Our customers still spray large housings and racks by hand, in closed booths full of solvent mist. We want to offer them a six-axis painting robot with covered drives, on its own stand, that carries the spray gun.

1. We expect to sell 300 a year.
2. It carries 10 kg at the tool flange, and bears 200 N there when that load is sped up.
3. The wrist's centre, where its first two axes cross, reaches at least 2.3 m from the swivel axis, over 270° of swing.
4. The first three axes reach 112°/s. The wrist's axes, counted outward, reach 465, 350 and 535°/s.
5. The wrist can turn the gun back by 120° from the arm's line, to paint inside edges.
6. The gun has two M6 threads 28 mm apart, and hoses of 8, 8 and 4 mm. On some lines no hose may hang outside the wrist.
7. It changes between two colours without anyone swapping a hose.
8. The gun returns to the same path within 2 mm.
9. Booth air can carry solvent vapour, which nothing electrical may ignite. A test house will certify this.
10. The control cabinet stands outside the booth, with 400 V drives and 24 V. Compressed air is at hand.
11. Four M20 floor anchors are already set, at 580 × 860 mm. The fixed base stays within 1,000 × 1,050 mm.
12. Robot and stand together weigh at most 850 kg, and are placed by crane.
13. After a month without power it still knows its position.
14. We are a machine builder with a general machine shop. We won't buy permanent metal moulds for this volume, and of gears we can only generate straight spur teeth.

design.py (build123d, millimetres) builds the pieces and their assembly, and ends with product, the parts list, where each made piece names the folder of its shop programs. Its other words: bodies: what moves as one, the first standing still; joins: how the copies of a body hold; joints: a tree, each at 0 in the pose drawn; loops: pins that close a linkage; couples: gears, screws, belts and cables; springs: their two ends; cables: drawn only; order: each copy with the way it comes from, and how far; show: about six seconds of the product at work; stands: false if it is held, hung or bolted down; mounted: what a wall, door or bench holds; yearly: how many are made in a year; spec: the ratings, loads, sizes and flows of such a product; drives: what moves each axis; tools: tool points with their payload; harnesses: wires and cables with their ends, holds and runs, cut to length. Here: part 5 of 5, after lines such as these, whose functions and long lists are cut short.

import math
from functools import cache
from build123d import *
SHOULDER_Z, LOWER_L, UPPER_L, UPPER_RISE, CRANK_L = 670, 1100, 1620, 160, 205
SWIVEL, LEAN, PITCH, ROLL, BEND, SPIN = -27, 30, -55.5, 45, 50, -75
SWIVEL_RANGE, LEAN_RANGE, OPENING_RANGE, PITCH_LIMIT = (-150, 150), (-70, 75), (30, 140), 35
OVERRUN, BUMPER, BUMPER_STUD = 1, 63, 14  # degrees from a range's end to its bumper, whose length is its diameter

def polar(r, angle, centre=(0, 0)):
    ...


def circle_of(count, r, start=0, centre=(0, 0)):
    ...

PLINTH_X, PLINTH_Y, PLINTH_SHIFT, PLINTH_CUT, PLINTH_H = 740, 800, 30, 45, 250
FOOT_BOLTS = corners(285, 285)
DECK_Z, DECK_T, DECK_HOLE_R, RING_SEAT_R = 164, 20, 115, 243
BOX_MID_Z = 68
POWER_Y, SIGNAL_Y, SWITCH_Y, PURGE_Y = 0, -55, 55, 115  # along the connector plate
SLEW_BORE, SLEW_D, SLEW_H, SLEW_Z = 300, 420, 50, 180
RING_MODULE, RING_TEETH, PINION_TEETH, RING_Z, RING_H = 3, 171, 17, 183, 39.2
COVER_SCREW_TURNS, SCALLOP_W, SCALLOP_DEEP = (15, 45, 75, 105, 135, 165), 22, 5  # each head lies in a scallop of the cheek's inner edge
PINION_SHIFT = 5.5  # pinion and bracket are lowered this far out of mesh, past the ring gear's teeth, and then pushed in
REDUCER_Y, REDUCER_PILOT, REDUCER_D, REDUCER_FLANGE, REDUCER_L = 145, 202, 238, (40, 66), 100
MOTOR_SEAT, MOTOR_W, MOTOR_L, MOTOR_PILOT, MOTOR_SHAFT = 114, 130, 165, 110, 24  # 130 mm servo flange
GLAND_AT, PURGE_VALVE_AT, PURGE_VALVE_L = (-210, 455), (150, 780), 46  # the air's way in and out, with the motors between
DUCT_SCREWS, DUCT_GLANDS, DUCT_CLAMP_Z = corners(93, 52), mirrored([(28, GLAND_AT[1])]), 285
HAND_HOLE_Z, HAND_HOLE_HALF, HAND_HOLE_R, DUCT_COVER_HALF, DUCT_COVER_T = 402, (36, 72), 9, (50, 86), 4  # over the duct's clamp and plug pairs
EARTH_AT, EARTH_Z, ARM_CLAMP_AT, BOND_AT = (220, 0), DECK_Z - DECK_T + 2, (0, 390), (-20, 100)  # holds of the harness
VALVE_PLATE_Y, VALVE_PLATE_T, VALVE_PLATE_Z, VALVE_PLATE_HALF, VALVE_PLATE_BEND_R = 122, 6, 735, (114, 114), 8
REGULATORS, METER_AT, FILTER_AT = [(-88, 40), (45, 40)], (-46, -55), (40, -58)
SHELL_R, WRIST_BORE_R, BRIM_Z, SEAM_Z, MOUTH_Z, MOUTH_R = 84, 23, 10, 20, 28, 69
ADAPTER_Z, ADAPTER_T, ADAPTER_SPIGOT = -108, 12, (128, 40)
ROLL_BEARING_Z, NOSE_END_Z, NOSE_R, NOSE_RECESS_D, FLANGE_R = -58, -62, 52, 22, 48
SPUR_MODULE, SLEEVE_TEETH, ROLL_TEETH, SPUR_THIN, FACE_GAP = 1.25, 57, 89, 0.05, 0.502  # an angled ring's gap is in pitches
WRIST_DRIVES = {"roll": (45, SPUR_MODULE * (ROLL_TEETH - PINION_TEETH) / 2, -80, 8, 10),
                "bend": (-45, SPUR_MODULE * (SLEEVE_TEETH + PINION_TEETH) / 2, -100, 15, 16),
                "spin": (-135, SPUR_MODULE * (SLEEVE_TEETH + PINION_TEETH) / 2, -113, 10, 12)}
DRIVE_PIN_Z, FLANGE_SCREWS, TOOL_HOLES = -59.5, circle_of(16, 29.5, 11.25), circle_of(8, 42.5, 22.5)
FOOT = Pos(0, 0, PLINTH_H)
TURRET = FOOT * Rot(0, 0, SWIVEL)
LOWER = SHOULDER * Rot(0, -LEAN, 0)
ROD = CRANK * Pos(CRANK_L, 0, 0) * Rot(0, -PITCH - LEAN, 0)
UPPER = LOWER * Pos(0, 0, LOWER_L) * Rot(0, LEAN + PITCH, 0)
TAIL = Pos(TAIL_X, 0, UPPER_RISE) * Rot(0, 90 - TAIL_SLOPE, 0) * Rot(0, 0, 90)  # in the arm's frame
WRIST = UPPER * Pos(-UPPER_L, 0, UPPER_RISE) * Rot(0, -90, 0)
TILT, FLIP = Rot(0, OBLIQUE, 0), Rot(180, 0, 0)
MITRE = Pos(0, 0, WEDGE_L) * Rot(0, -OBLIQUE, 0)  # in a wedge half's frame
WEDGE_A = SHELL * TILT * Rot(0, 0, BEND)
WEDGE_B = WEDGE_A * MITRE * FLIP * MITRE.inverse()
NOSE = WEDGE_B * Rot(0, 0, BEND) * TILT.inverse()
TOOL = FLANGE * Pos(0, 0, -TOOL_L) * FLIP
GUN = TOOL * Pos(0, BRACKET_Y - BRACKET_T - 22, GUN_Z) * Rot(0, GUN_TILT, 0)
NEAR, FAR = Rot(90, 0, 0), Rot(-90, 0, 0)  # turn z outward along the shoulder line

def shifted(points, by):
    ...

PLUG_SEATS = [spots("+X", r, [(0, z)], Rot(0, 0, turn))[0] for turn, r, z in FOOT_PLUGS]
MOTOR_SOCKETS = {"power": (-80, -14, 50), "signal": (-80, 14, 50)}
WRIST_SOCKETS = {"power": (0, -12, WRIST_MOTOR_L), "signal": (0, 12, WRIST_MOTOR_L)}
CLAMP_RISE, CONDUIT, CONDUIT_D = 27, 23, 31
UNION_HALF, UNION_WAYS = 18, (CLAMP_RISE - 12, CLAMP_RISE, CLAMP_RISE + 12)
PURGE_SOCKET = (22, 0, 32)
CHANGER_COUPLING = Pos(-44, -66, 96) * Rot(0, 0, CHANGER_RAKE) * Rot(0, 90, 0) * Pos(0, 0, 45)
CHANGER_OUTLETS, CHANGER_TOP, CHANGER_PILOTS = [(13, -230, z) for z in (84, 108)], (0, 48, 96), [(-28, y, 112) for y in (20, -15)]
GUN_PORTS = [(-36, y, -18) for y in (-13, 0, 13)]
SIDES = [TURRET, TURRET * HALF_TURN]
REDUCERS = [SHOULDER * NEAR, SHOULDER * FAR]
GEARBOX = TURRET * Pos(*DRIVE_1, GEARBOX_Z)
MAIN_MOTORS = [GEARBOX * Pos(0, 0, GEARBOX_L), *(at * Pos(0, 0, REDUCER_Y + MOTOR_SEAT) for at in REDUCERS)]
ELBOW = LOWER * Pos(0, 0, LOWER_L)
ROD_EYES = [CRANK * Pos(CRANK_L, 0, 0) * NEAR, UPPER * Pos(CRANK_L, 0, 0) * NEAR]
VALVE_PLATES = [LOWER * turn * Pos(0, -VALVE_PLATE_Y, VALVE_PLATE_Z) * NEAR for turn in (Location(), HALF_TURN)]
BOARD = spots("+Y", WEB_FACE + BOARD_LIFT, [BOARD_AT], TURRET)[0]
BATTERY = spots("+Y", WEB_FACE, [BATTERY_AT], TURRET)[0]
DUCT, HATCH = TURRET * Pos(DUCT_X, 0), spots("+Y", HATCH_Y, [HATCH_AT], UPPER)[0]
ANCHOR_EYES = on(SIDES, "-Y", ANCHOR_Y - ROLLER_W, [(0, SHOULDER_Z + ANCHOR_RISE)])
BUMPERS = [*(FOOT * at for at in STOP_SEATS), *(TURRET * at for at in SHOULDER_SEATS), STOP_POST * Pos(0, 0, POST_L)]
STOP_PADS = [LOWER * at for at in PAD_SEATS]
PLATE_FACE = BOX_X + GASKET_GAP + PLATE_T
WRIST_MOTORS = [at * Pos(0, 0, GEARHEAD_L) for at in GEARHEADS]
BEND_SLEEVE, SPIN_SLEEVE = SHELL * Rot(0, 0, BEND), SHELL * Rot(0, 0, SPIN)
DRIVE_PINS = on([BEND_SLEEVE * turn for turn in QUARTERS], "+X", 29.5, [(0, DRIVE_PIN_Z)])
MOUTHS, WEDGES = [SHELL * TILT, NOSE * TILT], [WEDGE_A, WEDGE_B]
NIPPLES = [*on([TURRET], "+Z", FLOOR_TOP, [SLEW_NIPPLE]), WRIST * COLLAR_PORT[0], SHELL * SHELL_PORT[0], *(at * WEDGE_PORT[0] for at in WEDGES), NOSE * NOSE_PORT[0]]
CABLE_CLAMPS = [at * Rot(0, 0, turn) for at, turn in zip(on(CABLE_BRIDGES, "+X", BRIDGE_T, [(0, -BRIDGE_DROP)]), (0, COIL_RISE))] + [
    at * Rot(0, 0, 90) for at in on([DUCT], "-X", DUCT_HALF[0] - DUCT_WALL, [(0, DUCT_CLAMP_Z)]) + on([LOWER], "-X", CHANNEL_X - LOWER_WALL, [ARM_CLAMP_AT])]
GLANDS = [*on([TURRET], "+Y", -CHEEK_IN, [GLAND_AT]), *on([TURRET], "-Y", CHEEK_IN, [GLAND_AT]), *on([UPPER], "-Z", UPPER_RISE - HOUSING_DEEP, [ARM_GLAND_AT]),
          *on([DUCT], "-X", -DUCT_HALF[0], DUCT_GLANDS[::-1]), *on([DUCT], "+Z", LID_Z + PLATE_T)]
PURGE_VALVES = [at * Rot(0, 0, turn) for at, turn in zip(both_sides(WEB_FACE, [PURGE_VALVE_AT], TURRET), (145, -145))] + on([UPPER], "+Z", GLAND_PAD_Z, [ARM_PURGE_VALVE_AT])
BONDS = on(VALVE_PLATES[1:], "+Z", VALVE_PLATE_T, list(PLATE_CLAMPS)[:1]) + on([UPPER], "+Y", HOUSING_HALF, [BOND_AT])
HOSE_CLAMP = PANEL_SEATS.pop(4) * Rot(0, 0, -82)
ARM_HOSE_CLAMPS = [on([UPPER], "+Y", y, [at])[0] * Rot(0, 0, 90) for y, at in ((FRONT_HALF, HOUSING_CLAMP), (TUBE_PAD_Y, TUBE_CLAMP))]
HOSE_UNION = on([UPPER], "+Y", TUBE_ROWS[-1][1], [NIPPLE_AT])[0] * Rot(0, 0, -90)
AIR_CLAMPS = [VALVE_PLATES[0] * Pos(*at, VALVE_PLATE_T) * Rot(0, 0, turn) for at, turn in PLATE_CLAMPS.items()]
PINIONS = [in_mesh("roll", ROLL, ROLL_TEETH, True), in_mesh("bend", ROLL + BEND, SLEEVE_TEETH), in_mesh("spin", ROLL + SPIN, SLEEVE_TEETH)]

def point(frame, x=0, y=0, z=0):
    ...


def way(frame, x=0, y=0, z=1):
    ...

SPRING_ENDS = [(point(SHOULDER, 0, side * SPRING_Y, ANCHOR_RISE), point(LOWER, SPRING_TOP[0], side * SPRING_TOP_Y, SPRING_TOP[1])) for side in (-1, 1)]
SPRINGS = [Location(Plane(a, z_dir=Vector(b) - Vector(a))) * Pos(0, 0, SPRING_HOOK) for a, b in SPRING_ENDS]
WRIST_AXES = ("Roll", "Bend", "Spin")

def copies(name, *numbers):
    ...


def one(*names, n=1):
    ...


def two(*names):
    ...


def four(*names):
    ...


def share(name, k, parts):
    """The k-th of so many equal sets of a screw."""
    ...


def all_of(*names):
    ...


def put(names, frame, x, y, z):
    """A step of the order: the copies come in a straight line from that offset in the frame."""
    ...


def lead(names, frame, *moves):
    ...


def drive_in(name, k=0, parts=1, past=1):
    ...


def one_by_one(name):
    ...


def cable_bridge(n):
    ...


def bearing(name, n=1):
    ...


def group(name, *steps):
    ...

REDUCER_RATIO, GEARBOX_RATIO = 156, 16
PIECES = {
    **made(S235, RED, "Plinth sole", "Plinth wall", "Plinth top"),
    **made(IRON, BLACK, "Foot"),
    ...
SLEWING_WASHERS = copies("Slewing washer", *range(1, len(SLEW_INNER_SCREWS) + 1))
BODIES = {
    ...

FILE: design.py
    "swivel": [*one("Swivel frame", "Slewing inner", "Grease nipple", "Gearbox plate", "Pivot dowel", "Eccentric ring", "Gearbox case", "Stop bar", "Stop lug", "Stop post"),
               *one("Pinion bracket", "Stub bearing"), *two("Bracket dowel", "Pinion bracket screw"),
               *one("Duct", "Duct lid", "Duct cover", "Duct cover gasket", "Measuring board", "Battery", "Panel", "Front panel", "Hose clamp"), "Foot plug-4",
               *one("Cable bridge", "Bridge clamp", "Bridge clamp screw", "Clamp screw", n=2), "Bridge clamp-3", *share("Bridge screw", 1, 2), *SLEWING_WASHERS,
               *two("Reducer case", "Motor flange", "Stop dowel", "Buffer", "Spring anchor", "Anchor pin", "Anchor nut", "Spring roller", "Lifting eye"),
               *two("Duct flange", "Duct gasket", "Purge valve", "Cover gasket", "Skirt seal", "Side cover", "Splash guard"),
               *copies("Main stator", 1, 2, 3), *copies("Bumper", 3, 4, 5), *copies("Gland", 1, 2, 4, 5, 6), *copies("Pin washer", 3, 4),
               *four("Plate washer", "Lid nut", "Guard nut", "Cover dowel", "Board standoff"),
               *all_of("Slewing inner screw", "Gearbox screw", "Gearbox plate screw", "Eccentric screw", "Motor screw", "Stop lug screw", "Reducer screw", "Anchor screw"),
               *all_of("Duct screw", "Lid screw", "Duct cover screw", "Board screw", "Battery screw", "Cover screw", "Cover bolt", "Panel screw", "Guard screw")],
    "swivel pinion": one("Gearbox output", "Swivel pinion", "Pinion washer", "Pinion screw"),
    "swivel rotor": one("Main rotor", "Gearbox sun"),
    "shoulder rotor": ["Main rotor-2", "Reducer input-1"],
    "elbow rotor": ["Main rotor-3", "Reducer input-2"],
    "vertical arm": [*one("Vertical arm", "Reducer output", "Leg bearing outer", "Spring pin", "Pin nut", "Flow meter", "Air filter", "Colour changer", "Bonding screw"),
                     *one("Air clamp", "Twin clamp", "Arm clamp", "Clamp screw", "Elbow shaft", "Elbow spacer", "Elbow shim", "Trunnion", "Elbow screw", "Elbow bumper"),
                     *two("Balance spring", "Spring bush", "Elbow bearing inner", "Valve plate", "Regulator", "Regulator knob"),
                     *copies("Plate standoff", *range(1, 9)), *copies("Arm washer", *range(1, 9)), "Earth lock washer-2",
                     *one("Spring spacer", "Pin washer"), *copies("Spring roller", 3, 4), *two("Stop pad"), *all_of("Arm screw", "Pad screw", "Trunnion screw", "Valve plate screw", "Valve screw")],
    "crank": [*one("Crank", "Leg bearing inner", "Rod pin", "Rod bearing inner"), "Reducer output-2", *two("Rod spacer"), *all_of("Crank screw")],
    "rod": ["Rod-1", *two("Rod bearing outer"), *four("Rod circlip")],
    "horizontal arm": [*one("Arm housing", "Arm tube", "Bulkhead", "Tail cover", "Tail gasket", "Adapter plate", "Collar", "Collar cap", "Roll seal", "Roll bearing outer"),
                       *one("Rod pin", "Rod bearing inner", "Pin washer", "Pin nut", "Bonding screw", "Grease nipple", n=2), *copies("Rod spacer", 3, 4), *copies("Wrist stator", 1, 2, 3),
                       *one("Gland", "Purge valve", "Earth lock washer", n=3), "Bore cap-2", *one("Hatch", "Hatch gasket", "Steady plate", "Tail bearing outer", "Breather", "Hose union"),
                       *two("Elbow bearing outer", "Elbow seal", "Tube dowel", "Adapter dowel", "Collar dowel"), *copies("Twin clamp", 2, 3),
                       *copies("Pinion bearing", *range(1, 7)), *copies("Pinion thrust washer", *range(1, 7)), *(f"{axis} gearhead case-1" for axis in WRIST_AXES),
                       *all_of("Tube screw", "Hatch screw", "Tail screw", "Gearhead screw", "Wrist motor screw", "Steady screw", "Adapter screw", "Collar screw")],
    **{f"{axis.lower()} shaft": [*one(f"{axis} pinion", f"{axis} gearhead output"), *one("Bellows coupling", "Shaft tube", "Shaft end", "Pinion circlip", n=n)]
       for n, axis in enumerate(WRIST_AXES, 1)},
    **{f"{axis.lower()} rotor": [f"Wrist rotor-{n}", f"{axis} gearhead sun-1"] for n, axis in enumerate(WRIST_AXES, 1)},
    "first shell": [*one("First shell", "Gear carrier", "Roll gear", "Roll bearing inner", "Sleeve bearing outer", "Wedge bearing outer", "Coupling ring", "Seam seal"),
                    *one("Seal track", "Coupling shim", "Coupling dowel"), *two("Sleeve shim"), "Grease nipple-3", *all_of("Carrier screw", "Roll gear screw"), *share("Coupling screw", 0, 2)],
    "bend sleeve": [*one("Bend sleeve", "Sleeve bearing inner", "Bend circlip"), *two("Spin bearing outer"), *copies("Drive pin", 1, 2, 3, 4)],
    "bend gear": one("Bend gear"),
    "spin sleeve": [*one("Spin sleeve", "Spin shim", "Tail bearing inner", "Sleeve key", "Sleeve circlip", "Thrust washer"), *two("Spin bearing inner")],
    "spin gear": one("Spin gear"),
    "wedge": [*two("Wedge half", "Wedge dowel", "Hub dowel", "Wedge bearing inner", "Idler bearing outer"), *one("Bend hub", "Nose hub"), *four("Ring shim"),
              *copies("Grease nipple", 4, 5), *all_of("Hub screw", "Wedge screw")],
    "first idler": one("Idler", "Idler bearing inner", "Idler circlip"),
    "second idler": one("Idler", "Idler bearing inner", "Idler circlip", n=2),
    "nose": [*one("Nose", "Nose cap", "Flange seal", "Flange bearing outer"), *one("Wedge bearing outer", "Coupling ring", "Coupling shim", "Coupling dowel", "Seam seal", n=2),
             "Grease nipple-6", *all_of("Nose screw"), *share("Coupling screw", 1, 2)],
    "flange": [*one("Spindle", "Bore cap", "Tool flange", "Flange bearing inner", "Gun bracket", "Spray gun"), *copies("Ring shim", 5, 6), *two("Tool dowel"),
               *all_of("Flange screw", "Flange plug", "Bracket screw", "Gun screw")],
}


def hinge(name, parent, child, frame, *span, **more):
    return {"name": name, "type": "hinge", "on": parent, "moves": child, "at": point(frame), "axis": way(frame), **({"range": list(span)} if span else {}), **more}


def gears(follows, drive, ratio, follower, driver, **more):
    return {"follows": follows, "drive": drive, "ratio": ratio, "between": [follower, driver], **more}


# The ranges are the controller's, which also keeps the pitch under its limit. Just beyond each end stands a bumper or a pad.
OPENING = 90 + LEAN + PITCH  # between the two arms
JOINTS = [
    hinge("swivel", "foot", "swivel", TURRET * Pos(0, 0, SLEW_Z + SLEW_H / 2), *(a - SWIVEL for a in SWIVEL_RANGE)),
    hinge("shoulder", "swivel", "vertical arm", REDUCERS[0], *(a - LEAN for a in LEAN_RANGE)),
    hinge("elbow", "vertical arm", "horizontal arm", ELBOW * FAR, *(a - OPENING for a in OPENING_RANGE)),
    hinge("roll", "horizontal arm", "first shell", WRIST * Pos(0, 0, ROLL_BEARING_Z + 4)),
    hinge("bend", "first shell", "wedge", WEDGE_A * Pos(0, 0, SEAM_Z + 4)),
    hinge("nose", "wedge", "nose", WEDGE_B * Pos(0, 0, SEAM_Z + 4)),
    hinge("spin", "nose", "flange", NOSE * Pos(0, 0, NOSE_END_Z + 4) * FLIP, -460 - SPIN, 460 - SPIN),
    hinge("crank", "swivel", "crank", REDUCERS[1] * Pos(0, 0, REDUCER_Y)),
    hinge("rod", "crank", "rod", ROD_EYES[0]),
    hinge("swivel pinion", "swivel", "swivel pinion", GEARBOX),
    *(hinge(f"{axis} rotor", "swivel", f"{axis} rotor", at) for axis, at in zip(("swivel", "shoulder", "elbow"), MAIN_MOTORS)),
    hinge("second idler", "nose", "second idler", WEDGE_B * Pos(0, 0, MOUTH_Z) * FLIP),
    hinge("first idler", "first shell", "first idler", WEDGE_A * Pos(0, 0, MOUTH_Z)),
    *(hinge(f"{axis} sleeve", "first shell", f"{axis} sleeve", WRIST * Pos(0, 0, ROLL_BEARING_Z + 8)) for axis in ("bend", "spin")),
    # Each of these gears is fast on its sleeve and has no bearing of its own
    *(hinge(f"{axis} gear", "horizontal arm", f"{axis} gear", WRIST * Pos(0, 0, WRIST_DRIVES[axis][2] + 5)) for axis in ("bend", "spin")),
    *(hinge(f"{axis} shaft", "horizontal arm", f"{axis} shaft", at * Pos(0, 0, ADAPTER_Z - ADAPTER_T)) for axis, at in zip(WRIST_DRIVES, PINIONS)),
    *(hinge(f"{axis} rotor", "horizontal arm", f"{axis} rotor", at * FLIP) for axis, at in zip(WRIST_DRIVES, WRIST_MOTORS)),
]

LOOPS = [
    {"between": ["rod", "horizontal arm"], "at": point(ROD_EYES[1]), "axis": way(ROD_EYES[1])},
    {"between": ["bend gear", "bend sleeve"], "at": point(BEND_SLEEVE, 34, 0, DRIVE_PIN_Z), "axis": way(WRIST)},
    {"between": ["spin gear", "spin sleeve"], "at": point(SPIN_SLEEVE, 28, 0, WRIST_DRIVES["spin"][2] + 5), "axis": way(WRIST)},
]

COUPLES = [
    gears("swivel pinion", "swivel", RING_TEETH / PINION_TEETH, "Swivel pinion-1", "Ring gear-1"),
    gears("swivel rotor", "swivel pinion", GEARBOX_RATIO, "Gearbox sun-1", "Gearbox output-1", unit=True),
    gears("shoulder rotor", "shoulder", REDUCER_RATIO, "Reducer input-1", "Reducer output-1", unit=True),
    gears("elbow rotor", "crank", REDUCER_RATIO, "Reducer input-2", "Reducer output-2", unit=True),
    gears("nose", "bend", 1, "Coupling ring-2", "Coupling ring-1"),
    gears("bend sleeve", "bend", 1, "Bend sleeve-1", "Bend hub-1"),
    gears("second idler", "spin", 1, "Idler-2", "Spindle-1"),
    gears("first idler", "second idler", 1, "Idler-1", "Idler-2"),
    gears("spin sleeve", "first idler", 1, "Spin sleeve-1", "Idler-1"),
    gears("roll shaft", "roll", ROLL_TEETH / PINION_TEETH, "Roll pinion-1", "Roll gear-1"),
    gears("bend shaft", "bend gear", -SLEEVE_TEETH / PINION_TEETH, "Bend pinion-1", "Bend gear-1"),
    gears("spin shaft", "spin gear", -SLEEVE_TEETH / PINION_TEETH, "Spin pinion-1", "Spin gear-1"),
    *(gears(f"{axis.lower()} rotor", f"{axis.lower()} shaft", WRIST_DRIVES[axis.lower()][3], f"{axis} gearhead sun-1", f"{axis} gearhead output-1", unit=True) for axis in WRIST_AXES),
]

JOINS = [
    *([wall, other, "weld"] for wall in two("Plinth wall") for other in one("Plinth sole", "Plinth top")),  # MIG fillets
    [*two("Plinth wall"), "weld"],
    *([f"Shaft end-{n}", f"Shaft tube-{n}", "weld"] for n in (1, 2, 3)),  # TIG, on a mandrel
    *([flange, "Duct-1", "weld"] for flange in two("Duct flange")),
    ["Stop lug-1", "Stop bar-1", "weld"],  # fillet of 8 all round
    *([f"Bellows coupling-{n}", shaft, "clamp"] for n, axis in enumerate(WRIST_AXES, 1) for shaft in (f"{axis} gearhead output-1", f"Shaft tube-{n}")),
    ["Swivel seal-1", "Foot-1", "glue"],
    *([seal, "Swivel frame-1", "glue"] for seal in two("Skirt seal")),
    *([f"Regulator knob-{n}", f"Regulator-{n}", "press"] for n in (1, 2)),  # it turns with the regulator's spindle, and locks when pushed in
    # The six input gears are keyed, and shrunk onto their motors' shafts on the bench
    *([a, b, "press"] for a, b in [
        ("Gearbox sun-1", "Main rotor-1"), ("Reducer input-1", "Main rotor-2"), ("Reducer input-2", "Main rotor-3"),
        ("Leg bearing outer-1", "Vertical arm-1"), ("Bore cap-1", "Spindle-1"), ("Roll seal-1", "Collar cap-1"), ("Flange seal-1", "Nose cap-1"),
        ("Seam seal-1", "First shell-1"), ("Seam seal-2", "Nose-1"), ("Sleeve key-1", "Spin sleeve-1"), ("Bore cap-2", "Arm tube-1"),
        ("Swivel pinion-1", "Gearbox output-1"), *((part, "Pinion bracket-1") for part in ("Stub bearing-1", *two("Bracket dowel"))),
        ("Seal track-1", "First shell-1"), ("Tail bearing inner-1", "Spin sleeve-1"), ("Coupling dowel-1", "First shell-1"), ("Coupling dowel-2", "Nose-1"),
        ("Hub dowel-1", "Bend hub-1"), ("Hub dowel-2", "Nose hub-1"), *((pin, "Bend sleeve-1") for pin in four("Drive pin")),
        *((dowel, "Swivel frame-1") for dowel in ("Pivot dowel-1", *two("Stop dowel"), *four("Cover dowel"))), *((dowel, "Tool flange-1") for dowel in two("Tool dowel")),
        *(pair for n in (1, 2) for pair in (
            (f"Rod bearing outer-{n}", "Rod-1"), (f"Elbow bearing outer-{n}", "Arm housing-1"), (f"Spin bearing inner-{n}", "Spin sleeve-1"), (f"Tube dowel-{n}", "Arm tube-1"),
            (f"Elbow seal-{n}", "Arm housing-1"), (f"Adapter dowel-{n}", "Arm tube-1"), (f"Collar dowel-{n}", "Adapter plate-1"), (f"Wedge dowel-{n}", "Wedge half-1"))),
        *(pair for n, axis in enumerate(WRIST_AXES, 1) for pair in (
            (f"{axis} gearhead sun-1", f"Wrist rotor-{n}"), *((f"Pinion bearing-{k}", "Adapter plate-1") for k in (n, n + 3))))]),
]


def nipple(n):
    return put(f"Grease nipple-{n}", NIPPLES[n - 1], 0, 0, 15)


def wedge_side(n, hub):
    """The steps that put a hub, its idler and a wedge half onto the first shell or the nose."""
    at = WEDGES[n - 1]
    return [group(f"hub {n}", hub, *(put(names, at, 0, 0, 20) for names in (f"Hub dowel-{n}", f"Ring shim-{2 * n - 1}", bearing("Idler bearing", n), f"Ring shim-{2 * n}")),
                  put(f"Idler-{n}", at, 0, 0, -70), put(f"Idler circlip-{n}", at, 0, 0, 45), put(bearing("Wedge bearing", n), at, 0, 0, 60)),
            put(f"Coupling dowel-{n}", at, 0, 0, 20), put(f"@hub {n}", at, 0, 0, 40), put(f"Coupling shim-{n}", at, 0, 0, 50), put(f"Coupling ring-{n}", at, 0, 0, 50),
            drive_in("Coupling screw", n - 1, 2), put(f"Seam seal-{n}", at, 0, 0, 60), put(f"Wedge half-{n}", at, 0, 0, 60), drive_in("Hub screw", n - 1, 2), nipple(3 + n)]


def gland(n):
    return put(f"Gland-{n}", GLANDS[n - 1], 0, 0, 20)


def bumper(n):
    return put(f"Bumper-{n}", BUMPERS[n - 1], 0, 0, BUMPER_STUD + 1)


def between_flanges(name, lift):
    return [lead(copy, DUCT, (0, 0, lift), (5 * x, 0, 0)) for copy, (x, _) in zip(four(name), DUCT_SCREWS)]


def geared_motor(kind, n, gear):
    """The input gear comes loose with its reducer. It stands on the anvil, warm, while the motor's shaft goes in, and then enters the reducer with the motor."""
    at, name = {"Main": MAIN_MOTORS, "Wrist": WRIST_MOTORS}[kind][n - 1], f"{kind.lower()} motor {n}"
    return [group(name, gear, put(one(f"{kind} stator", f"{kind} rotor", n=n), at, 0, 0, 50)), put("@" + name, at, 0, 0, 70)]


def shoulder_drive(n):
    at = REDUCERS[n - 1]
    return [put(one("Reducer case", "Reducer output", n=n), at, 0, 0, 120), put(f"Motor flange-{n}", at, 0, 0, 60), drive_in("Reducer screw", n - 1, 2),
            *geared_motor("Main", n + 1, f"Reducer input-{n}"), drive_in("Motor screw", n, 3, MOTOR_L)]


ORDER = [
    {"put": ["Plinth sole-1"]}, put("Plinth wall-1", FOOT, 0, 0, 50), put("Plinth wall-2", FOOT, 0, 0, 250), put("Plinth top-1", FOOT, 0, 0, 50),
    group("frame", "Swivel frame-1", *cable_bridge(2)),
    group("pinion bracket", "Pinion bracket-1", put("Stub bearing-1", TURRET, 0, 0, -20), put(two("Bracket dowel"), TURRET, 0, 0, 20)),
    group("gearbox", "Gearbox plate-1", put(one("Gearbox case", "Gearbox output"), TURRET, 0, 0, 90), drive_in("Gearbox screw"),
          put("Swivel pinion-1", TURRET, 0, 0, -50), put("Pinion washer-1", TURRET, 0, 0, -20), drive_in("Pinion screw"),
          put("@pinion bracket", TURRET, 0, 0, -90), drive_in("Pinion bracket screw")),
    group("stop lug", "Stop bar-1", put("Stop lug-1", TURRET, 30, 0, 0)),
    group("duct", "Duct flange-1", put("Duct-1", DUCT, 0, 0, 20), put("Duct flange-2", DUCT, 0, 0, 20), gland(4), gland(5), put("Bridge clamp-3", DUCT, 0, 0, -80), drive_in("Clamp screw", 1, 2)),
    # The base is built on a stand. Its harness is laid and clamped while the sole, the connector box and the duct are open
    group("base", "Foot-1", *cable_bridge(1), *(put(f"Foot plug-{n}", at, 0, 0, 15) for n, at in enumerate(PLUG_SEATS, 1)),
          put(bearing("Slewing"), FOOT, 0, 0, 60), drive_in("Slewing outer screw"), put("Ring gear-1", FOOT, 0, 0, 60), drive_in("Ring gear screw"),
          put("Swivel seal-1", FOOT, 0, 0, 20), put("Stop block-1", FOOT, -30, 0, 0), drive_in("Stop block screw"), bumper(1), bumper(2),
          put("@frame", TURRET, 0, 0, 150), *(lead(names, TURRET, (0, 0, 60), (520, 0, 0)) for names in (SLEWING_WASHERS, copies("Slewing inner screw"))), nipple(1),
          lead("@gearbox", TURRET, (0, -PINION_SHIFT, 0), (0, 0, 100)), put("Pivot dowel-1", TURRET, 0, 0, 30),
          put(["Eccentric ring-1", *four("Plate washer")], TURRET, 0, 0, 20), drive_in("Eccentric screw"), drive_in("Gearbox plate screw"),
          *geared_motor("Main", 1, "Gearbox sun-1"), drive_in("Motor screw", 0, 3, MOTOR_L), put("Foot plug-4", TURRET, 0, 0, 15),
          put(two("Stop dowel"), TURRET, 30, 0, 0), put("@stop lug", TURRET, 30, 0, 0), drive_in("Stop lug screw"),
          put("Buffer-1", TURRET, 0, -15, 0), put("Buffer-2", TURRET, 0, 15, 0), bumper(3), bumper(4), put(two("Lifting eye"), TURRET, 0, 0, 40),
          *(step for n, side in enumerate(SIDES, 1) for step in (gland(n), put([f"Purge valve-{n}", *copies("Cover dowel", 2 * n - 1, 2 * n)], side, 0, -40, 0))),
          put(four("Board standoff"), BOARD, 0, 0, 20), put(one("Measuring board", "Battery"), BOARD, 0, 0, 30), drive_in("Battery screw"), drive_in("Board screw"),
          put("Duct gasket-1", DUCT, 0, 0, 700), put("@duct", DUCT, 0, 0, 700), *between_flanges("Duct screw", 25),
          put("Earth lock washer-1", FOOT, 0, 0, -DECK_Z), drive_in("Earth screw", past=DECK_Z),
          group("connector plate", "Connector plate-1", put(one("Power socket", "Signal socket", "Switch socket", "Purge inlet"), FOOT, 20, 0, 0)),
          put("Connector gasket-1", FOOT, 20, 0, 0), put("@connector plate", FOOT, 60, 0, 0), drive_in("Connector plate screw"),
          put("Sole gasket-1", FOOT, 0, 0, -20), put("Sole plate-1", FOOT, 0, 0, -20), drive_in("Sole screw")),
    put("@base", FOOT, 0, 0, 50), *(lead(f"{name}-{n}", FOOT, (0, 0, 81), (0, y, 0)) for n, (_, y) in enumerate(FOOT_BOLTS, 1) for name in ("Foot washer", "Foot bolt")),
    put("Duct gasket-2", DUCT, 0, 0, 450), put("Duct lid-1", DUCT, 0, 0, 450), gland(6), drive_in("Lid screw"), *between_flanges("Lid nut", -15),
    *shoulder_drive(2), lead("Crank-1", TURRET, (0, -40, 0), (0, 0, 500)), drive_in("Crank screw"),
    group("vertical arm", "Vertical arm-1", put(bearing("Leg bearing"), LOWER, 0, 30, 0), lead("Arm clamp-1", LOWER, (-20, 0, 0), (0, 0, -300)), drive_in("Clamp screw", 0, 2),
          *(step for n, at in enumerate(STOP_PADS) for step in (put(f"Stop pad-{n + 1}", at, 0, 0, 30), drive_in("Pad screw", n, 2))), put("Elbow bumper-1", LOWER, 95, 0, 0),
          *(lead(f"Spring roller-{n}", LOWER, (0, y, 0), (0, 0, 300)) for n, y in ((3, 12), (4, -12))), put("Spring spacer-1", LOWER, 0, 0, 300),
          put("Spring bush-1", LOWER, 0, -40, 0), put("Spring bush-2", LOWER, 0, 40, 0),
          put("Spring pin-1", LOWER, 0, -230, 0), put("Pin washer-1", LOWER, 0, 30, 0), put("Pin nut-1", LOWER, 0, 30, 0), put(two("Balance spring"), SPRINGS[0], 0, 0, -900)),
    lead("@vertical arm", LOWER, (0, -17, 0), (0, 0, 450)), *shoulder_drive(1), put(copies("Arm washer", *range(1, 9)), LOWER, 0, 20, 0), drive_in("Arm screw"),
    *(group(f"anchor {n}", f"Spring anchor-{n}", put(f"Spring roller-{n}", at, 0, 0, 20), put(f"Anchor pin-{n}", at, 0, 0, 50), put(f"Pin washer-{n + 2}", at, 0, 0, -20),
            put(f"Anchor nut-{n}", at, 0, 0, -20)) for n, at in enumerate(ANCHOR_EYES, 1)),
    # With the anchors screwed down and the arm upright, a puller draws each spring's hook over its roller
    *(lead(f"@anchor {n}", TURRET, (15, 0, 16), (600, 0, 0)) for n in (1, 2)), lead(copies("Anchor screw"), TURRET, (0, 0, 40), (600, 0, 0)),
    lead("Stop post-1", TURRET, (0, 0, 40), (300, 0, 0)), lead("Bumper-5", TURRET, (0, 0, BUMPER_STUD + 1), (300, 0, 0)),
    *(group(f"shaft {n}", f"Shaft tube-{n}", put(f"Shaft end-{n}", WRIST, 0, 0, 30)) for n in (1, 2, 3)),

    group("wrist drives", "Bulkhead-1", *(put(one(f"{axis} gearhead case", f"{axis} gearhead output"), WRIST, 0, 0, -50) for axis in WRIST_AXES),
          drive_in("Gearhead screw"), *(step for n, axis in enumerate(WRIST_AXES, 1) for step in (*geared_motor("Wrist", n, f"{axis} gearhead sun-1"), drive_in("Wrist motor screw", n - 1, 3))),
          *(put(copy, WRIST, 0, 0, 40) for n in (1, 2, 3) for copy in (f"Bellows coupling-{n}", f"@shaft {n}"))),
    group("arm housing", "Arm housing-1", lead("Purge valve-3", UPPER, (0, 0, 40), (-100, 0, 0)), gland(3)),
    group("horizontal arm", "Arm tube-1", put(two("Tube dowel"), UPPER, 30, 0, 0), put(two("Adapter dowel"), UPPER, -20, 0, 0), put("@wrist drives", UPPER, 1120, 0, 0),
          put("Steady plate-1", WRIST, 0, 0, 90), drive_in("Steady screw", past=80), put("Breather-1", UPPER, 0, -15, 0),
          put("@arm housing", UPPER, 230, 0, 0), drive_in("Tube screw"), put([*copies("Twin clamp", 2, 3), "Hose union-1"], UPPER, 0, 15, 0),
          put("Bore cap-2", UPPER, 0, 15, 0), put("Elbow spacer-1", UPPER, 0, 100, 0), put("Elbow shim-1", UPPER, 0, 40, 0),
          *(put(names, UPPER, 0, y, 0) for n, y in ((1, -30), (2, 30)) for names in (bearing("Elbow bearing", n), f"Elbow seal-{n}"))),
    put("@horizontal arm", UPPER, 0, 0, 200), put("Elbow shaft-1", UPPER, 0, -180, 0), put("Trunnion-1", UPPER, 0, 60, 0),
    drive_in("Trunnion screw", 0, 2), drive_in("Elbow screw"), drive_in("Trunnion screw", 1, 2),
    put("Duct cover gasket-1", DUCT, 20, 0, 0), put("Duct cover-1", DUCT, 20, 0, 0), drive_in("Duct cover screw"),
    group("rod", "Rod-1", put(bearing("Rod bearing"), ROD, 0, -40, 0), put(bearing("Rod bearing", 2), ROD, 0, -40, 0),
          *(put(copies(name, n, n + 2), ROD, 0, y, 0) for name in ("Rod circlip", "Rod spacer") for n, y in ((1, -20), (2, 20)))),
    put("@rod", ROD, 150, 0, -50), put(two("Rod pin"), ROD, 0, -109, 0), put("Pin washer-2", ROD, 0, 30, 0), put("Pin nut-2", ROD, 0, 30, 0),
    # The spin bearings are pushed home by their inner rings, and then slide into the bend sleeve
    group("spin sleeve", "Spin sleeve-1", *(put(names, WRIST, 0, 0, -110) for names in ("Spin shim-1", bearing("Spin bearing"), bearing("Spin bearing", 2)))),
    group("sleeves", "Bend sleeve-1", put(bearing("Sleeve bearing"), WRIST, 0, 0, -25), put("Bend circlip-1", WRIST, 0, 0, -15),
          put("Bend gear-1", WRIST, 0, 0, -20), *(put(f"Drive pin-{n}", at, 0, 0, 15) for n, at in enumerate(DRIVE_PINS, 1)),
          put("@spin sleeve", WRIST, 0, 0, 120), put("Thrust washer-1", WRIST, 0, 0, -25), put("Sleeve key-1", SPIN_SLEEVE, 15, 0, 0), put("Spin gear-1", WRIST, 0, 0, -25),
          put("Sleeve circlip-1", WRIST, 0, 0, -15), put(bearing("Tail bearing"), WRIST, 0, 0, -15)),
    group("adapter", "Adapter plate-1", *(put(f"Pinion bearing-{n}", WRIST, 0, 0, 30 if n < 4 else -20) for n in range(1, 7)), put(two("Collar dowel"), WRIST, 0, 0, 20)),
    group("spindle", "Spindle-1", *(put(names, NOSE, 0, 0, -25) for names in ("Ring shim-6", bearing("Flange bearing"), "Ring shim-5"))),
    group("nose", "Nose-1", nipple(6), put("@spindle", NOSE, 0, 0, -65), put("Nose cap-1", NOSE, 0, 0, -20), drive_in("Nose screw"), put("Flange seal-1", NOSE, 0, 0, -15),
          put("Tool flange-1", NOSE, 0, 0, -20), drive_in("Flange screw"), drive_in("Flange plug"), put(two("Tool dowel"), NOSE, 0, 0, -15), *wedge_side(2, "Nose hub-1")),
    group("collar cap", "Collar cap-1", put("Roll seal-1", WRIST, 0, 0, 15)),
    # The pinions' coned tails find the needle bearings, in which they slide freely, and then the shafts' splines, one after the other
    group("wrist", "First shell-1", nipple(3), put("Seal track-1", WRIST, 0, 0, -25), put("@collar cap", WRIST, 0, 0, -25), put(bearing("Roll bearing"), WRIST, 0, 0, -20),
          put("Collar-1", WRIST, 0, 0, -20), nipple(2), put("Sleeve shim-1", WRIST, 0, 0, -70), put("@sleeves", WRIST, 0, 0, -110), put("Sleeve shim-2", WRIST, 0, 0, -75),
          put("Gear carrier-1", WRIST, 0, 0, -75), drive_in("Carrier screw"),
          lead("Roll pinion-1", WRIST, (*polar(6, WRIST_DRIVES["roll"][0]), 0), (0, 0, -60)), put("Roll gear-1", WRIST, 0, 0, -140), drive_in("Roll gear screw"),
          lead("Bend pinion-1", WRIST, (*polar(4, WRIST_DRIVES["bend"][0]), 0), (0, 0, -45)), put("Spin pinion-1", WRIST, 0, 0, -25),
          put(copies("Pinion thrust washer", 1, 2, 3), WRIST, 0, 0, -90), put("@adapter", WRIST, 0, 0, -105), drive_in("Collar screw"),
          put(copies("Pinion thrust washer", 4, 5, 6), WRIST, 0, 0, -45), put(copies("Pinion circlip", 1, 2, 3), WRIST, 0, 0, -45), *wedge_side(1, "Bend hub-1"),
          put(two("Wedge dowel"), WEDGE_A * MITRE, 0, 0, 20), put("@nose", WEDGE_A * MITRE, 0, 0, 40), drive_in("Wedge screw", 0, 2), drive_in("Wedge screw", 1, 2)),
    put("@wrist", WRIST, 0, 0, 95), *one_by_one("Adapter screw"),
    *(step for n, side in enumerate(SIDES, 1) for step in (
        *(put(f"{name}-{n}", side, 0, -220, 0) for name in ("Cover gasket", "Skirt seal", "Side cover")), drive_in("Cover bolt", n - 1, 2), drive_in("Cover screw", n - 1, 2, SCALLOP_DEEP + 1))),
    *(step for n, (side, panel) in enumerate(zip(SIDES, one("Panel", "Front panel")), 1) for step in (
        group(f"panel {n}", panel, put(f"Splash guard-{n}", side, -30, 0, 0), drive_in("Guard screw", n - 1, 2), put(copies("Guard nut", 2 * n - 1, 2 * n), side, -15, 0, 0)),
        put(f"@panel {n}", side, 120, 0, 0))),
    *one_by_one("Panel screw"), put("Hose clamp-1", TURRET, 15, 0, 0),
    *(step for n, at in enumerate(VALVE_PLATES, 1) for step in (
        put(copies("Plate standoff", *range(4 * n - 3, 4 * n + 1)), at, 0, 0, 20), put(f"Valve plate-{n}", at, 0, 0, 30), drive_in("Valve plate screw", n - 1, 2))),
    put(one("Air clamp", "Twin clamp"), VALVE_PLATES[0], 0, 0, 15), put(two("Regulator"), VALVE_PLATES[0], 0, 0, 30), put(two("Regulator knob"), VALVE_PLATES[0], 0, 0, 30),
    put(one("Flow meter", "Air filter"), VALVE_PLATES[0], 0, 0, 150), put(copies("Valve screw")[:8], VALVE_PLATES[0], 0, 0, 15),
    put("Colour changer-1", VALVE_PLATES[1], 0, 0, 30), put(copies("Valve screw")[8:], VALVE_PLATES[1], 0, 0, 15),
    *(step for n, at in enumerate(BONDS) for step in (put(f"Earth lock washer-{n + 2}", at, 0, 0, 15), drive_in("Bonding screw", n, 2))),
    put("Hatch gasket-1", HATCH, 0, 0, 20), put("Hatch-1", HATCH, 0, 0, 20), drive_in("Hatch screw"),
    put("Tail gasket-1", UPPER * TAIL, 0, 0, 20), put("Tail cover-1", UPPER * TAIL, 0, 0, 20), drive_in("Tail screw"),
    put("Bore cap-1", TOOL, 0, 0, 60), put("Gun bracket-1", TOOL, 0, 0, 20), drive_in("Bracket screw"), put("Spray gun-1", TOOL, 0, -20, 0), drive_in("Gun screw"),
]

# Supplies, drivers and inputs. The controller stands in a cabinet of its own, outside the booth.
#   Motors 1 to 3: one 400 V drive each, 4.8 A, 12 A peak; power socket, one sheathed and screened cable of 0.75 mm2 each
#   Motors 4 to 6: one 400 V drive each, 1.3 A, 3.3 A peak; power socket, likewise of 0.5 mm2
#   Brakes: 24 V, 0.8 A or 0.3 A each, in the motor's cable; each has an output of its own in the cabinet, with a button that releases it by hand
#   Measuring board: 24 V, 0.4 A, fused on the board; signal socket, with its RS-485 pair. The battery, at J8, feeds only its intrinsically safe turn counter
#   Resolvers and thermistors: J2 to J7 of the measuring board, one screened cable each
#   Switches of the three purge valves: switch socket, one intrinsically safe cable each. The flow switch times the purge before anything is switched on;
#   the two pressure switches lie in the two channels of the stop buttons, and drop the drives, the brakes and every core of the board's link
#   Earth: from the power socket to the foot and to each motor, and across the elbow to the vertical arm. Every screen is earthed at both ends
# Air and paint. Their solenoid valves stand outside the booth.
#   Purge: inlet, foot, duct, three conduits, the two side covers and the arm housing, past the motors and out through each room's purge valve. No cable lies outside it
#   The flanges of the gearboxes and the bulkhead, which close these rooms, are set in liquid gasket
#   Paint: two colours, solvent or air from the supply hoses, its valve in the colour changer, the paint regulator there, arm hose, gun
#   Spray air: supply hose, cross hose, filter, coarse and fine regulator, flow meter, cross hose, arm hose, gun
#   Pilot air: one tube to each of the four valves, one through the red loop to the paint regulator, and one along the arm to the gun's trigger
RESOLVER_PINS = ("EXC_P", "EXC_N", "SIN_P", "SIN_N", "COS_P", "COS_N", "PTC", "GND", "PE")
LINK_PINS = ("+24V", "GND", "RS485_A", "RS485_B", "PE")
CORE_COLOURS = ("white", "brown", "green", "yellow", "grey", "pink", "blue", "red")
POWER_PINS = circle_of(18, 12.9) + circle_of(12, 8.6) + circle_of(6, 4.3) + [(0, 0)] + circle_of(6, 15.4, 10)  # the last six are the screen tags
SIGNAL_PINS, SWITCH_PINS = circle_of(6, 5), circle_of(12, 6.6) + circle_of(6, 3.3) + [(0, 0)]
SOCKET_BACK = PLATE_FACE - 12


def resolver_net(pin, axis):
    return f"{pin}{axis}" if pin[:3] in ("SIN", "COS", "PTC") else pin


def end(copy, by, frame, at, out, **more):
    return {"on": copy, "by": by, "at": point(frame, *at), "out": way(frame, *out), **more}


def hold(frame, at, along, **held):
    return {**held, "at": point(frame, *at), "along": way(frame, *along)}


def gland_hold(n):
    return hold(GLANDS[n - 1], (0, 0, 8), (0, 0, -1), by=f"Gland-{n}")


def braided(*via):
    return {"via": list(via), "cover": "braid"}


def in_conduit(*via):
    return {"via": list(via), "cover": f"conduit {CONDUIT}"}


def solder_cups(copy, y, pins):
    return end(copy, "solder", FOOT, (SOCKET_BACK, y, BOX_MID_Z), (-1, 0, 0),
               pins={str(n): point(FOOT, SOCKET_BACK, *p) for n, p in enumerate(shifted(pins, (y, BOX_MID_Z)), 1)})


def motor_plug(axis, kind):
    by = "Mini-Fit 2x4" if kind == "power" else "Micro-Fit 2x5"
    copy, frame, at, out = (f"Main stator-{axis}", MAIN_MOTORS[axis - 1], MOTOR_SOCKETS[kind], (-1, 0, 0)) if axis < 4 else (
        f"Wrist stator-{axis - 3}", WRIST_MOTORS[axis - 4], WRIST_SOCKETS[kind], (0, 0, 1))
    later = {"after": share("Motor screw", axis - 1, 3)[0]} if axis in (2, 3) else {}
    return end(copy, by, frame, at, out, row=way(frame, 0, 1, 0), keyed="numbered sleeve", fitted_in_place=True, **later)


def switch_plug(n):
    at = PURGE_VALVES[n - 1]
    return end(f"Purge valve-{n}", "Micro-Fit 2x3", at, PURGE_SOCKET, (1, 0, 0), row=way(at, 0, 1, 0), keyed="numbered sleeve", fitted_in_place=True)


def board_plug(n):
    return {"board": "Measuring board-1", "ref": f"J{n}", "keyed": "numbered sleeve, and its length"}


def motor_cable(axis):
    size, amps, brake = (0.75, 4.8, 0.8) if axis < 4 else (0.5, 1.3, 0.3)
    leads = [*((f"{phase}{axis}", colour, amps) for phase, colour in zip("UVW", ("brown", "black", "grey"))), ("PE", "green-yellow", 0), (f"BRAKE{axis}", "red", brake), ("0V", "blue", brake)]
    return {"kind": f"6x{size} screened robot cable 600 V", "from": "power", "to": f"m{axis}",
            "cores": [*([net, str(6 * (axis - 1) + pin), str(pin), colour, load] for pin, (net, colour, load) in enumerate(leads, 1)), ["PE", str(37 + axis), "7", "screen", 0]]}


def signal_cable(size, start, finish, nets, amps):
    """Pin to pin; the last net is the screen's."""
    return {"kind": f"{len(nets) - 1}x{size} screened robot cable, twisted pairs", "from": start, "to": finish,
            "cores": [[net, str(pin), str(pin), *(("screen", 0) if net == "PE" else (CORE_COLOURS[pin - 1], amps))] for pin, net in enumerate(nets, 1)]}


def resolver_cable(axis):
    return signal_cable(0.14, f"j{axis + 1}", f"r{axis}", [resolver_net(pin, axis) for pin in RESOLVER_PINS], 0.03)


def switch_cable(n):
    nets = [f"{switch}{n}_{side}" for switch in ("FLOW", "STOP_A", "STOP_B") for side in ("IN", "OUT")]
    return {"kind": "6x0.14 robot cable", "from": "switches", "to": f"s{n}",
            "cores": [[net, str(6 * (n - 1) + pin), str(pin), CORE_COLOURS[pin - 1], 0.02] for pin, net in enumerate(nets, 1)]}


def hose(start, finish, colour="blue", d=8, material="PU"):
    return {"kind": f"{colour} {material} hose", "d": d, "from": start, "to": finish}


def port(copy, plate, unit_at, at, out):
    return end(copy, "fitting", VALVE_PLATES[plate] * Pos(*unit_at, VALVE_PLATE_T), at, out)


def over_plate(*points):
    return [point(VALVE_PLATES[0], *p) for p in points]


def air_clamp(n, copy):
    return {"clamp": hold(AIR_CLAMPS[n], (0, 0, CLAMP_RISE), (0, 1, 0), by=copy)}


def air_loop(name, start, finish, *run, colour="blue", d=8, **more):
    return {"name": name, "ends": {"a": start, "b": finish}, "runs": [["a", *run, "b"]], "cables": [hose("a", "b", colour, d)], **more}


# The arm's harness parts from the main one at five plug pairs behind the duct's cover: plug, place in the duct, cables, run below, length above
DUCT_PAIRS = {"wrist power": ("Mini-Fit 2x12", (22, 0), [motor_cable(axis) for axis in (4, 5, 6)], ["duct", 112], 121),
              **{f"resolver {axis}": ("Micro-Fit 2x5", (50, y), [resolver_cable(axis)], ["to far", 310, point(DUCT, 0, 28, 335)], 140) for axis, y in ((4, -22), (5, 0), (6, 22))},
              "arm switches": ("Micro-Fit 2x3", (-10, 0), [switch_cable(3)], ["duct", 132], 125)}


def pair_ends(other, up):
    return {name: {"by": by, "mates": f"{other}.{name}", "body": "swivel", "at": point(DUCT, *at, HAND_HOLE_Z), "out": way(DUCT, 0, 0, up), "row": way(DUCT, 0, 1, 0),
                   "keyed": "numbered sleeve", "fitted_in_place": True} for name, (by, at, *_) in DUCT_PAIRS.items()}


def paired_cables(side):
    """The cables that run "to" or "from" the plug pairs; their cores take a pair's pins in turn."""
    k = 1 if side == "from" else 2
    return [{**cable, side: name, "cores": [[*core[:k], str(n * len(cable["cores"]) + pin), *core[k + 1:]] for pin, core in enumerate(cable["cores"], 1)]}
            for name, (_, _, cables, *_) in DUCT_PAIRS.items() for n, cable in enumerate(cables)]


# Round axis 1 the harness lies in a greased coil, which winds from 1.2 to 2 turns as a clock spring does, and is not twisted
COIL = [point(FOOT, *polar(r, angle), z) for angle, r, z in ((90, 205, 35), (150, 170, 30), (210, 145, 30), (270, 130, 30), (330, 120, 40), (30, 115, 55), (90, 110, 75), (160, 100, 95))]
HARNESSES = [
    {"name": "Main", "after": "Duct screw-4",
     "ends": {"power": solder_cups("Power socket-1", POWER_Y, POWER_PINS), "link": solder_cups("Signal socket-1", SIGNAL_Y, SIGNAL_PINS),
              "earth": end("Earth screw-1", "ring M6", FOOT, (*EARTH_AT, EARTH_Z), (0.5, -0.87, 0), row=[0, 0, -1], after="Earth screw-1"),
              "switches": solder_cups("Switch socket-1", SWITCH_Y, SWITCH_PINS), **{f"s{n}": switch_plug(n) for n in (1, 2)},
              **{f"m{axis}": motor_plug(axis, "power") for axis in (1, 2, 3)}, **{f"r{axis}": motor_plug(axis, "signal") for axis in (1, 2)},
              **{f"j{n}": board_plug(n) for n in (1, 2, 3, 5, 6, 7)}, **pair_ends("Arm", -1)},
     "holds": {**{name: hold(CABLE_CLAMPS[n], (0, 0, CLAMP_RISE), (0, 1, 0), by=f"Bridge clamp-{n + 1}") for n, name in enumerate(("foot", "swivel", "duct"))},
               **{name: gland_hold(n) for name, n in (("near", 1), ("far", 2), ("to near", 4), ("to far", 5))}, "board": hold(TURRET, (-95, 312, GLAND_AT[1]), (1, 0, 0))},
     "runs": [braided("power", 294, "foot"), ["link", 326, "foot"], ["switches", 270, "foot"], ["power", 235, "earth"], braided("foot", 1460, *COIL, "swivel"), braided("swivel", 226, "duct"),
              *([*below, name] for name, (*_, below, _) in DUCT_PAIRS.items()),
              *(run for gland in ("near", "far") for run in (braided("duct", 252, f"to {gland}"), in_conduit(f"to {gland}", 222, gland))),
              ["near", 195, "m1"], ["near", 180, "r1"], *(["near", length, point(TURRET, -170, -290, 560), plug] for length, plug in ((305, "m2"), (335, "r2"))),
              ["far", 330, point(TURRET, -170, 280, 560), "m3"], ["far", 185, "board"],
              *(["board", length, f"j{n}"] for n, length in {1: 155, 2: 115, 3: 135, 5: 175, 6: 200, 7: 220}.items()),
              *([gland, 690, *(point(TURRET, x, side * 262, z) for x, z in ((-185, 660), (-100, 815), (40, 840))), plug] for side, gland, plug in ((-1, "near", "s1"), (1, "far", "s2")))],
     "wires": [["PE", "power.37", "earth.1", "1.5 mm2 flex green-yellow"]],
     "cables": [*map(motor_cable, (1, 2, 3)), *map(resolver_cable, (1, 2)), *map(switch_cable, (1, 2)), signal_cable(0.25, "link", "j1", LINK_PINS, 0.4), *paired_cables("to")]},
    {"name": "Arm", "after": "Trunnion screw-8",
     "ends": {**pair_ends("Main", 1), "s3": switch_plug(3), **{f"m{axis}": motor_plug(axis, "power") for axis in (4, 5, 6)}, **{f"r{axis}": motor_plug(axis, "signal") for axis in (4, 5, 6)}},
     "holds": {"lid": gland_hold(6), "low": hold(CABLE_CLAMPS[3], (0, 0, CLAMP_RISE), (0, 1, 0), by="Arm clamp-1"), "arm": gland_hold(3),
               "motors": hold(UPPER, (-58, 0, UPPER_RISE - 35), (-0.3, 0, 0.95))},
     "runs": [*([name, above, "lid"] for name, (*_, above) in DUCT_PAIRS.items()),
              in_conduit("lid", 540, "low"), in_conduit("low", 830, point(LOWER, -100, 0, 680), point(LOWER, -20, 0, 910), "arm"),
              ["arm", 67, "motors"], ["motors", 260, "s3"],
              *(run for axis, power, signal in ((4, 145, 145), (5, 145, 150), (6, 115, 130)) for run in (["motors", power, f"m{axis}"], ["motors", signal, f"r{axis}"]))],
     "cables": paired_cables("from")},
    {"name": "Battery lead", "after": "Board screw-1", "ends": {"j8": board_plug(8), "pack": end("Battery-1", "lead", BATTERY, (-27, 0, 18), (-1, 0, 0), row=way(BATTERY, 0, 1, 0))},
     "runs": [["pack", 90, "j8"]], "wires": [["VBAT", "pack.1", "j8.1", "AWG24 red", 0.1], ["GND", "pack.2", "j8.2", "AWG24 black", 0.1]]},
    {"name": "Elbow resolver", "after": "Motor screw-9", "ends": {"j4": board_plug(4), "r3": motor_plug(3, "signal")},
     "runs": [["j4", 420, point(TURRET, 0, 320, 490), point(TURRET, -150, 320, 590), "r3"]], "cables": [resolver_cable(3)]},
    {"name": "Elbow earth", "after": "Bonding screw-2",
     "ends": {"arm": end("Bonding screw-1", "ring M6", BONDS[0], (0, 0, 0.7), (0, 1, 0), row=way(BONDS[0])),
              "housing": end("Bonding screw-2", "ring M6", BONDS[1], (0, 0, 0.7), (-0.6, 0.8, 0), row=way(BONDS[1]))},
     "runs": [["arm", 435, point(LOWER, -70, 135, 1040), "housing"]], "wires": [["PE", "housing.1", "arm.1", "4 mm2 flex green-yellow"]]},
    air_loop("Filtered air", port("Regulator-1", 0, REGULATORS[0], (-45, 0, 60), (-1, 0, 0)), port("Air filter-1", 0, FILTER_AT, (0, -56, 75), (0, -1, 0)),
             430, *over_plate((-170, 125, 65), (-40, 185, 50)), "clamp", 360, *over_plate((145, -50, 55), (95, -165, 75)), holds=air_clamp(0, "Air clamp-1")),
    air_loop("Metered air", port("Regulator-2", 0, REGULATORS[1], (45, 0, 60), (1, 0, 0)), port("Flow meter-1", 0, METER_AT, (0, -76, 80), (0, -1, 0)),
             470, *over_plate((140, -40, 64), (120, -150, 64), (28, -200, 70))),
    air_loop("Regulator link", port("Regulator-1", 0, REGULATORS[0], (45, 0, 60), (1, 0, 0)), port("Regulator-2", 0, REGULATORS[1], (-45, 0, 60), (-1, 0, 0)), 43),
    air_loop("Regulator pilot", *(port("Colour changer-1", 1, REGULATORS[0], at, (-0.85, -0.5, 0)) for at in CHANGER_PILOTS),
             330, point(VALVE_PLATES[1], -240, -30, 130), colour="red", d=6),
    {"name": "Cross hoses", "holds": air_clamp(1, "Twin clamp-1"),
     "ends": {"meter": port("Flow meter-1", 0, METER_AT, (0, -76, 48), (0, -1, 0)), "filter": port("Air filter-1", 0, FILTER_AT, (0, -56, 45), (0, -1, 0)),
              **{name: port("Colour changer-1", 1, REGULATORS[0], at, (0, -1, 0)) for name, at in zip(("return", "feed"), CHANGER_OUTLETS)}},
     "runs": [["meter", 245, *over_plate((-35, -190, 60), (-62, -180, 20)), "clamp"], ["filter", 245, *over_plate((-15, -180, 40)), "clamp"],
              ["clamp", 710, *over_plate((-195, -65, -30), (-200, -80, -200), (-100, -190, -310), (30, -243, -330)), "return"],
              ["clamp", 735, *over_plate((-195, -55, -30), (-200, -70, -210), (-100, -190, -334), (30, -243, -354)), "feed"]],
     "cables": [hose("feed", "filter"), hose("meter", "return")]},
    {"name": "Supply hoses",  # they go on across the floor to the booth's wall, with slack for the swivel
     "ends": {"valves": port("Colour changer-1", 1, REGULATORS[0], point(CHANGER_COUPLING), way(CHANGER_COUPLING)),
              "booth": {"by": "open", "body": "swivel", "at": point(TURRET, 860, 400, 25 - PLINTH_H), "out": way(TURRET, -0.92, -0.39, 0)}},
     "holds": {"clamp": hold(HOSE_CLAMP, (0, 0, CLAMP_RISE), (0, 1, 0), by="Hose clamp-1")},
     "runs": [{"via": ["valves", 1295, point(TURRET, 330, 140, 930), "clamp", 900, point(TURRET, 540, 270, 80), "booth"], "cover": "ties"}],
     "cables": [hose("booth", "valves", "white", *kind) for kind in 3 * [(8, "PTFE")] + [(10, "PU")] + 6 * [(4, "PU")]]},
    {"name": "Arm hoses",
     "ends": {"valves": port("Colour changer-1", 1, REGULATORS[0], CHANGER_TOP, (0, 1, 0)),
              "union": end("Hose union-1", "fitting", HOSE_UNION, (0, UNION_HALF, CLAMP_RISE), (0, 1, 0))},
     "holds": {name: hold(ARM_HOSE_CLAMPS[n - 2], (0, 0, CLAMP_RISE), (0, 1, 0), by=f"Twin clamp-{n}") for n, name in ((2, "housing"), (3, "tube"))},
     "runs": [{"via": ["valves", 790, point(LOWER, 125, 222, 970), point(UPPER, 30, 190, -10), "housing", 633, "tube", 506, "union"], "cover": "ties"}],
     "cables": [hose("valves", "union"), hose("valves", "union", d=4), hose("valves", "union", "white", material="PTFE")]},
]


def whip_hose(n, d, finish):
    """The gun's own air, trigger and paint hoses, hung round the wrist. The axes turn without end only with hoses led from the tube's port through
    the wrist's bore; dressed outside, the controller's soft limits hold each of them to half a turn either way"""
    side = 8 * (n - 1)
    stations = [("horizontal arm", HOSE_UNION, (0, -UNION_HALF, UNION_WAYS[n]), (0, -1, 0)),
                ("horizontal arm", UPPER, (-1730, 105 + side, UPPER_RISE - 30), (-1, -0.1, 0.05)),
                ("horizontal arm", UPPER, (-1920, 10 + side, UPPER_RISE + 105), (-0.3, -0.7, 0.7)),
                ("flange", GUN, GUN_PORTS[n], (1, 0, 0))]
    return {"d": d, "finish": finish, "through": [[body, point(frame, *at), way(frame, *heading)] for body, frame, at, heading in stations]}


def stroke(seconds, swivel, shoulder, elbow, roll, bend, spin):
    return {"move": {"swivel": swivel, "shoulder": shoulder, "elbow": elbow, "roll": roll, "bend": bend, "spin": spin}, "seconds": seconds}


def servo(joint, motor, n, rated, speed, **more):
    return {"joint": joint, "by": one(motor + " stator", motor + " rotor", n=n), "rated": rated, "peak": 2.5 * rated, "speed": speed, "brake": True, **more}


product = {
    "name": "Six-axis painting robot",
    "yearly": 300,
    "pieces": PIECES,
    "bodies": BODIES,
    "joins": JOINS,
    "joints": JOINTS,
    "loops": LOOPS,
    "couples": COUPLES,
    "springs": [{"copy": f"Balance spring-{n}", "from": ["swivel", a], "to": ["vertical arm", b]} for n, (a, b) in enumerate(SPRING_ENDS, 1)],
    # Rated torque: the motor's, times the ratio, less the gears' losses.
    # At full reach the rod leads the horizontal arm's moment to the elbow's drive, and the springs take most of what is left for the shoulder's.
    "drives": [servo("swivel", "Main", 1, 1000, 112), servo("shoulder", "Main", 2, 930, 112), servo("elbow", "Main", 3, 930, 112, **{"with": "shoulder"}),
               servo("roll", "Wrist", 1, 49, 465), servo("bend", "Wrist", 2, 56, 350, **{"with": "roll"}), servo("spin", "Wrist", 3, 35, 535, **{"with": "roll"})],
    "tools": [{"on": "Tool flange-1", "at": point(TOOL), "payload_kg": 10}],
    "harnesses": HARNESSES,
    "cables": [whip_hose(0, 8, "#2f8fe0 plastic"), whip_hose(1, 4, "#2f8fe0 plastic"), whip_hose(2, 8, "#c9ccc8 plastic")],
    "order": ORDER,
    "show": [stroke(1, -10, -3, 58, 90, -105, -80), stroke(0.7, 28, -28, 27, 60, -95, -30), stroke(0.7, 65, -2, 58, 40, -105, 5),
             stroke(0.5, 65, -3, 33, -15, -85, 55), stroke(0.7, 28, -26, 6, -15, -55, 40), stroke(0.7, -10, -6, 30, -70, -20, 85),
             stroke(0.5, -10, 6, 24, -30, -5, 50), stroke(0.7, 28, -13, 0, 30, -15, 5), stroke(0.7, 65, 7, 26, 80, -10, -35), stroke(1, 0, 0, 0, 0, 0, 0)],
    "stands": False,
    "mounted": ["Plinth sole-1"],
    "spec": {"grams": 630000 + 121000,
             "loads": [{"on": "Tool flange-1", "newtons": 200, "way": [0, 0, -1], "at": point(TOOL)}]},  # 10 kg, speeded up at 1 g
}
